**Background**

Open two-post 19-inch racks often have to carry equipment without rack ears: modems, small UPS units, desktop computers. Installers need a fixed, vented centre-mount shelf that reaches out on both sides of the posts. One person fits or swaps it from the front aisle with a screwdriver, while the neighbours above and below stay in place.

**Goals**

- Carry 34 kg (75 lb) spread evenly, without permanent set.
- Under that load, enter the rack unit below by no more than 1 mm.
- Hold equipment up to 430 mm wide and 450 mm deep, and keep it from sliding off.
- Let room air reach the equipment's underside: at least 4% of the shelf's plan area open.
- Weigh no more than 4.5 kg.
- Cost no more than 20 US dollars to make, without fasteners.

**Constraints**

- Volume: 4,000 a year.
- Rack: EIA-310-E, two units high (88.9 mm). The panel may be 482.6 mm wide and at most 88.1 mm high. Hole columns are 465.1 mm apart. Holes lie 6.35, 22.23 and 38.1 mm above the bottom of each 44.45 mm unit. The opening between the posts is 450 mm.
- Posts take M6 screws in cage nuts, or have tapped 10-32 or 12-24 holes.
- The aisle allows 240 mm ahead of the posts' front faces, including knobs and plugs that stand 25 mm out from the equipment.
- Behind the posts, cables come to the equipment from the sides. The shelf's sides there may rise no more than 20 mm above the bottom of its lower unit.
- Indoor equipment rooms, 0 to 40 °C, dry; continuous static load.
- Metal within reach must be earthed through the rack.
- No sharp edges where hands hold the shelf.

**Design reasoning**

### What the load asks

The brief's 34 kg weighs 334 N. Spread over a 508 mm deep tray, it is 0.66 N per mm of depth.

The tray is 440 mm wide outside and 436 mm inside. That takes 430 mm equipment and leaves 5 mm a side in the 450 mm opening. The clear depth is 504 mm, so 450 mm equipment leaves 54 mm for plugs and cable bends.

### Where the posts meet the tray

Ears at mid-depth would balance an even load exactly, but the tray would then reach 254 mm into the aisle, past the 240 mm limit. With 25 mm knobs and a 2 mm front lip, the most I can use is 217 mm. I set the ears' bearing faces 211 mm behind the front edge, which leaves 297 mm behind them.

- Moment just behind the ears: 0.66 × 297² / 2 = 29 N m.
- Moment just in front: 0.66 × 211² / 2 = 15 N m.
- Left for the posts: 334 N × 43 mm = 14 N m, or 7.2 N m an ear. The lower screw holds this against the ear's top edge, 66 mm above it, with about 110 N.

Each screw's share of the weight is 334 / 4 = 84 N. The screws are lightly loaded; the tray behind the ears is the hard part.

### Layouts weighed

| Choice | Alternative | Why it loses |
|---|---|---|
| One folded blank | Tray with two riveted brackets | Its side lips could run unbroken past the ears, but three pieces must be cut, coated and joined within 20 dollars |
| Gussets in front of the ears | Gussets behind them | The weak section would see 15 N m instead of 29, but a tall wall behind the posts blocks the side cables |
| 2 mm S355MC | 3 mm mild steel | 490 cm³ becomes about 735 cm³, or 5.8 kg, over the 4.5 kg limit |
| 2 mm S355MC | 2 mm mild steel | It yields from about 210 MPa, below the peak I expect at the ear relief |

### Ears that clear the side lip

Each ear folds outward from the rear edge of its gusset. The lowest post hole lies beside the side lip, so an ear reaching it would have to be cut out of the lip. I therefore use the middle hole of the lower unit and the top hole of the upper one, 60.3 mm apart.

The ear is 73.2 mm tall. Its upper screw sets the gusset's height. After a short flat, the gusset's edge falls at 22 degrees to a nose about 11 mm high at the front, rounded to R5.

The rack's limits, 482.6 × 88.1 mm, include the coat. A shelf folded to 482.6 × 88 mm would measure 482.72 × 88.12 mm under 0.06 mm of powder a face, too big both ways. I therefore make it 481 × 87.5 mm, which leaves room for 0.1 mm of coat a face and 0.3 mm of scatter a bend. Four bends lie between the ears' outer edges: 481 + 0.2 + 1.2 = 482.4 mm. One lies between the deck and the top edge: 87.5 + 0.2 + 0.3 = 88 mm.

The mounting slots are 9 mm wide and 7 mm high. An M6 screw has 1.5 mm of play each way across the rack, for scatter in post spacing and bends, and 0.5 mm up and down, before coating. The screw axes lie 12.5 mm outside the gussets, so a screwdriver with a handle up to 25 mm thick goes straight in.

### The thin section behind the ears

The ear's metal comes out of the side wall, so only a low lip and the deck carry the 29 N m there. A taller wall further back would not help, because it could not start until behind the ear's cut-out.

The lip can't grow much either. About 3.7 mm of metal must stay under the lower mounting slot, and a 0.8 mm slit separates ear from lip. That puts the lip's top 13.5 mm above the tray's lowest point, which makes the lip 12 mm deep at the ears and 10 mm at the rear corners.

With the full deck width working, the section has I ≈ 2,030 mm⁴ and its top edge lies 10.8 mm above the centroid: 29,000 × 10.8 / 2,030 = 154 MPa. A 10 mm lip would give about 207 MPa. The true stress is higher, since the middle of a wide, thin deck does not work fully.

The slit must not end as a notch in the lip's loaded edge. It sweeps up into the gusset on a 10 mm radius and ends in a 4 mm hole, 7.6 mm clear of the ear's bend. I estimate a peak of about 310 MPa at this relief, still to be tested. S355MC, the cold-forming grade of S355, yields at 355 MPa. Sheet of 1.5 mm would raise the peak by about a third, past yield.

### Sag inside two units

The shelf is 87.5 mm high and centred in 88.9 mm, so its front underside starts only 0.7 mm above the unit line. I estimate 4.2 mm of sag at 334 N. A level tray would therefore enter the unit below by 3.5 mm.

I tilt the deck instead of adding metal: empty, it rises 3.5 mm toward the rear, or 0.4 degrees. The ears stay upright. Their bend lines lie 0.4 degrees off square in the flat blank, which costs nothing.

### Air through the deck

There are 48 round-ended slots of 40 × 6.5 mm, in two banks of four columns by six rows. They open 48 × 251 mm² = 12,000 mm², or 5.4% of the plan area. A 97.5 mm band between the banks stays uncut, and it covers the section just behind the ears. A 51 mm strip beside each side wall is also uncut.

### Making 4,000 a year

Every 4,000 dollars of tooling adds a dollar to each shelf in the first year. A die set for a blank of about 606 × 521 mm has no place in a 20 dollar shelf. Laser and press brake need no dedicated tools.

| Piece | Material | Process | What it asks of the shape |
|---|---|---|---|
| Shelf, 1 | S355MC, 2 mm | Laser cut | Lines and arcs; vents and mounting slots wider than the sheet is thick |
| | | Press brake, six bends | One inside radius of 2 mm; 4 mm square corner reliefs; 0.5 mm open seams |
| | Black powder | Powder coated | Open corners that drain; slots to hang it by |
| Screws, cage nuts and toothed washers, 4 each | Steel | Bought | M6 clearance in the ears |

The toothed washers cut through the shelf's coat; the screws and nuts lead on to the rack, which must be bare metal where the nuts bear.

### Order of work

1. Cut the vents and mounting slots, then the outline with its reliefs. Deburr.
2. Fold the ears first, while the blank is flat; they bend the opposite way to the rest.
3. Fold the front and rear lips, then the sides.
4. Check width, slot positions and deck rise on a rack gauge.
5. Wash, coat, cure and pack with the hardware.
6. On site, clip in the cage nuts, slide the low rear end between the posts until the ears stop it, start the lower screws, then the upper ones, each with a toothed washer, and tighten them with the shelf held up.

### Check against the brief

| Target | Verdict |
|---|---|
| 34 kg without set | To be tested; estimated peak is 0.87 of yield. Equipment 450 mm deep, pushed against the rear lip, raises the moment to 334 / 450 × 295² / 2 = 32 N m and the peak to about 0.97 of yield; stress and sag must be worked out for that position before release |
| At most 1 mm into the unit below | To be tested; estimated 0.3 mm at 34 kg. Slot play can add 0.5 mm with M6 screws and 1.1 mm with 10-32, so the shelf is held up while its screws are tightened |
| Equipment 430 × 450 mm, kept from sliding | Met: 436 × 504 mm clear; front and rear lips stand 8 mm above the deck |
| 4% open | Met: 5.4% |
| 4.5 kg | Met: 490 cm³ × 7.85 g/cm³ = 3.8 kg |
| 20 dollars | Not costed: sheet, cutting, bending and coating must be priced before release; served by one piece, no joints and no dedicated tooling |
| Rack fit | Met between the posts (440 mm). The 7 mm high slots also pass 10-32 and 12-24 screws, which must be added to the bought parts for tapped posts. Before coating, the shelf is 481 mm wide and 87.5 mm high. With the coat and bend scatter allowed for, it is at most 482.4 × 88 mm, inside the limits of 482.6 × 88.1 mm. Both sizes are to be tested on coated shelves |
| 240 mm ahead of the posts | Met: 234 mm with 25 mm knobs |
| Sides behind the posts at most 20 mm | Met: 14 mm above the unit's bottom |
| Swap from the front | Met: equipment off, four screws out, then straight forward |
| Earthed through the rack | To be tested through the washers |
| Dry rooms, 0 to 40 °C, continuous load | Met: coated steel doesn't rust in dry air or creep at 40 °C |
| No sharp edges | To be tested after deburring and coating |

These weak spots remain, the first two still open:

- A load wholly behind the posts would overstress the relief and enter the unit below by about 2.6 mm. Wholly in front, it enters by about 1.1 mm. Both are estimates. The rating is for an even load only. I must ask the buyer whether small, heavy units will stand at one end; if so, the section behind the ears must be stiffened for a rear load, and the ears and front deck for a front one.
- A hard sideways push, as when someone leans on the shelf, can yield the rim of a stop hole. The relief must be reshaped to take a side load agreed with the buyer.
- Only 2.15 mm of metal remains above each upper mounting slot, because the rack fixes both the hole and the panel height. Even with all 334 N on the upper two screws, this strip, taken as a 9 mm beam, sees 167 × 9 / 4 / 1.54 = 244 MPa, below yield.

design.py (build123d, millimetres) builds the pieces and their assembly, and ends with product, the parts list, where each made piece names the folder of its shop programs. Its other words: bodies: what moves as one, the first standing still; order: each copy with the way it comes from, and how far; stands: false if it is held, hung or bolted down; mounted: what a wall, door or bench holds; carries: the load of its use; yearly: how many are made in a year; spec: the ratings, loads, sizes and flows of such a product; tools: tool points with their payload.

FILE: design.py
from math import asin, degrees, radians, tan

from build123d import *


# Rack 19, 2U (EIA-310-E)
UNIT = 44.45
PANEL_WIDTH = 481  # the rack allows 482.6, coat and bend scatter included
HOLE_COLUMNS = 465.1
POST_HOLES = (UNIT / 2, 2 * UNIT - 6.35)  # middle hole of the lower unit, top hole of the upper

# Sheet
MATERIAL = "structural steel S355"
THICK = 2
BEND_R = 2  # inside, on all six bends
BEND_OUT = BEND_R + THICK

# Tray
WIDTH = 440
DEPTH = 508
HEIGHT = 87.5  # the rack allows 88.1, coat and bend scatter included
LIP_HEIGHT = 10
SEAM = 0.5  # each flange stops this short of its neighbour's inner face
RISE = 3.5  # the empty deck rises toward the rear, so that it settles about level under its rated load

# Gussets and ears
EAR_SETBACK = 211  # from the front to the face that bears on the post
GUSSET_ANGLE = 22
GUSSET_FLAT = 20
NOSE_R = 5
EAR_R = 1.5
MOUNT_SLOT = (9, 7)  # for M6, 10-32 or 12-24 rack screws

# Ear relief
SLIT = 0.8  # between ear and side lip
RELIEF_R = 10  # the slit sweeps up into the gusset, so that the loaded edge of the lip has no notch
STOP_HOLE = 4

# Vents
VENT = (40, 6.5)
VENT_PITCH = (98, 32)
VENT_COUNT = (4, 6)  # columns and rows of each bank
BANK_PITCH = 264

RATED_KG = 34

# Worked out; the ears stand upright, and the origin lies under the middle of the deck, level with its front edge
FLAT_WIDTH = WIDTH - 2 * BEND_OUT
FLAT_DEPTH = DEPTH - 2 * BEND_OUT
RAKE = degrees(asin(RISE / FLAT_DEPTH))
DECK = Location((0, 0, RISE / 2), (RAKE, 0, 0))
LIP_END = WIDTH / 2 - THICK - SEAM
SIDE_END = DEPTH / 2 - THICK - SEAM
# The side lips' top edge is level, so they are 2 deeper at the ears, where they carry the overhang
SIDE_TOP = (DECK * Pos(0, SIDE_END, LIP_HEIGHT)).position.Z
EAR_FACE = EAR_SETBACK - DEPTH / 2
EAR_ROOT = EAR_FACE - BEND_OUT
EAR_BOTTOM = SIDE_TOP + SLIT
GUSSET_TOP = EAR_FACE - GUSSET_FLAT
NOSE_HEIGHT = HEIGHT - (GUSSET_TOP + SIDE_END) * tan(radians(GUSSET_ANGLE))
MOUNT_HEIGHTS = [hole - (2 * UNIT - HEIGHT) / 2 for hole in POST_HOLES]
STANDING = (Align.CENTER, Align.MIN)


def channel(span):
    """Section of the deck with the bends at both edges."""
    with BuildSketch() as section:
        RectangleRounded(span, HEIGHT, BEND_OUT, align=STANDING)
        offset(amount=-THICK, mode=Mode.SUBTRACT)
        Rectangle(span, BEND_OUT, align=STANDING, mode=Mode.INTERSECT)
    return section.sketch


def quarter_ring(radius, width, align):
    with BuildSketch() as ring:
        Circle(radius)
        Circle(radius - width, mode=Mode.SUBTRACT)
        Rectangle(radius, radius, align=align, mode=Mode.INTERSECT)
    return ring.sketch


def tray():
    """The deck, lying level, with its four bends and two lips."""
    with BuildPart() as deck:
        # The bends end short of each other and leave a square relief at each corner
        with BuildSketch(Plane.YZ):
            add(channel(DEPTH))
        extrude(amount=FLAT_WIDTH / 2, both=True)
        with BuildSketch(Plane.XZ):
            add(channel(WIDTH))
        extrude(amount=FLAT_DEPTH / 2, both=True)

        # Front and rear lips
        with BuildSketch(Plane.XY.offset(BEND_OUT)):
            with GridLocations(0, DEPTH - THICK, 1, 2):
                Rectangle(2 * LIP_END, THICK)
        extrude(amount=LIP_HEIGHT - BEND_OUT)

        # Two banks of vents
        with BuildSketch():
            with GridLocations(0, BANK_PITCH, 1, 2), GridLocations(*VENT_PITCH, *VENT_COUNT):
                SlotOverall(*VENT)
        extrude(amount=THICK, mode=Mode.SUBTRACT)
    return deck.part


def raked(y, z):
    """A point of the level tray, as it stands in the side wall."""
    point = (DECK * Pos(0, y, z)).position
    return point.Y, point.Z


def side_wall():
    """Outline of side lip and gusset above their bend, with the ear relief."""
    with BuildSketch() as wall:
        Polygon(raked(-SIDE_END, BEND_OUT), raked(SIDE_END, BEND_OUT), raked(SIDE_END, LIP_HEIGHT),
                (EAR_ROOT, SIDE_TOP), (EAR_ROOT, HEIGHT), (GUSSET_TOP, HEIGHT),
                raked(-SIDE_END, NOSE_HEIGHT), align=None)
        fillet(wall.vertices().sort_by(Axis.X)[0], NOSE_R)
        with Locations((EAR_ROOT, SIDE_TOP + RELIEF_R)):
            add(quarter_ring(RELIEF_R, SLIT, Align.MAX), mode=Mode.SUBTRACT)
            with Locations((SLIT / 2 - RELIEF_R, 0)):
                Circle(STOP_HOLE / 2, mode=Mode.SUBTRACT)
    return wall.sketch


def make_shelf():
    with BuildPart() as shelf:
        with Locations(DECK):
            add(tray())

        # Side wall
        with BuildSketch(Plane.YZ.offset(WIDTH / 2)):
            add(side_wall())
        extrude(amount=-THICK)

        # Ear, folded outward
        with BuildSketch(Plane.XY.offset(EAR_BOTTOM)):
            with Locations((WIDTH / 2 + BEND_R, EAR_ROOT)):
                add(quarter_ring(BEND_OUT, THICK, (Align.MAX, Align.MIN)))
            with Locations((WIDTH / 2 + BEND_R, EAR_FACE)):
                Rectangle((PANEL_WIDTH - WIDTH) / 2 - BEND_R, THICK, align=(Align.MIN, Align.MAX))
        extrude(amount=HEIGHT - EAR_BOTTOM)
        fillet(shelf.edges().filter_by(Axis.Y).group_by(Axis.X)[-1], EAR_R)

        # Mounting slots
        with BuildSketch(Plane.XZ.offset(-EAR_FACE)):
            with Locations([(HOLE_COLUMNS / 2, z) for z in MOUNT_HEIGHTS]):
                SlotOverall(*MOUNT_SLOT)
        extrude(amount=THICK, mode=Mode.SUBTRACT)
        mirror(about=Plane.YZ)
    return shelf.part


if __name__ == "__main__":
    assembly = Compound(children=[
        Location((0, 0, 0)) * make_shelf(),  # Shelf-1
    ])

product = {
    "name": "Vented 2U centre-mount shelf for two-post racks",
    "yearly": 4000,
    "pieces": {"Shelf": {"folder": "shelf", "material": MATERIAL, "finish": "black paint"}},  # powder coat
    "bodies": {"frame": ["Shelf-1"]},
    "order": [{"put": ["Shelf-1"]}],
    "stands": False,
    # Four M6 rack screws in cage nuts hold the ears; their toothed washers cut through the coat and earth the shelf
    "mounted": ["Shelf-1"],
    "carries": [{"on": ["Shelf-1"], "newtons": round(RATED_KG * 9.81)}],  # spread evenly over the deck
    "spec": {
        "size": [PANEL_WIDTH, DEPTH, HEIGHT],
        "grams": 3800,
        "rated_kg": RATED_KG,
        "mates": [["Shelf-1", "rack 19 2U"]],
        "swap": {"pull": [0, -1, 0], "grip": "Shelf-1", "tools": True},  # once the four loose rack screws are out
    },
}
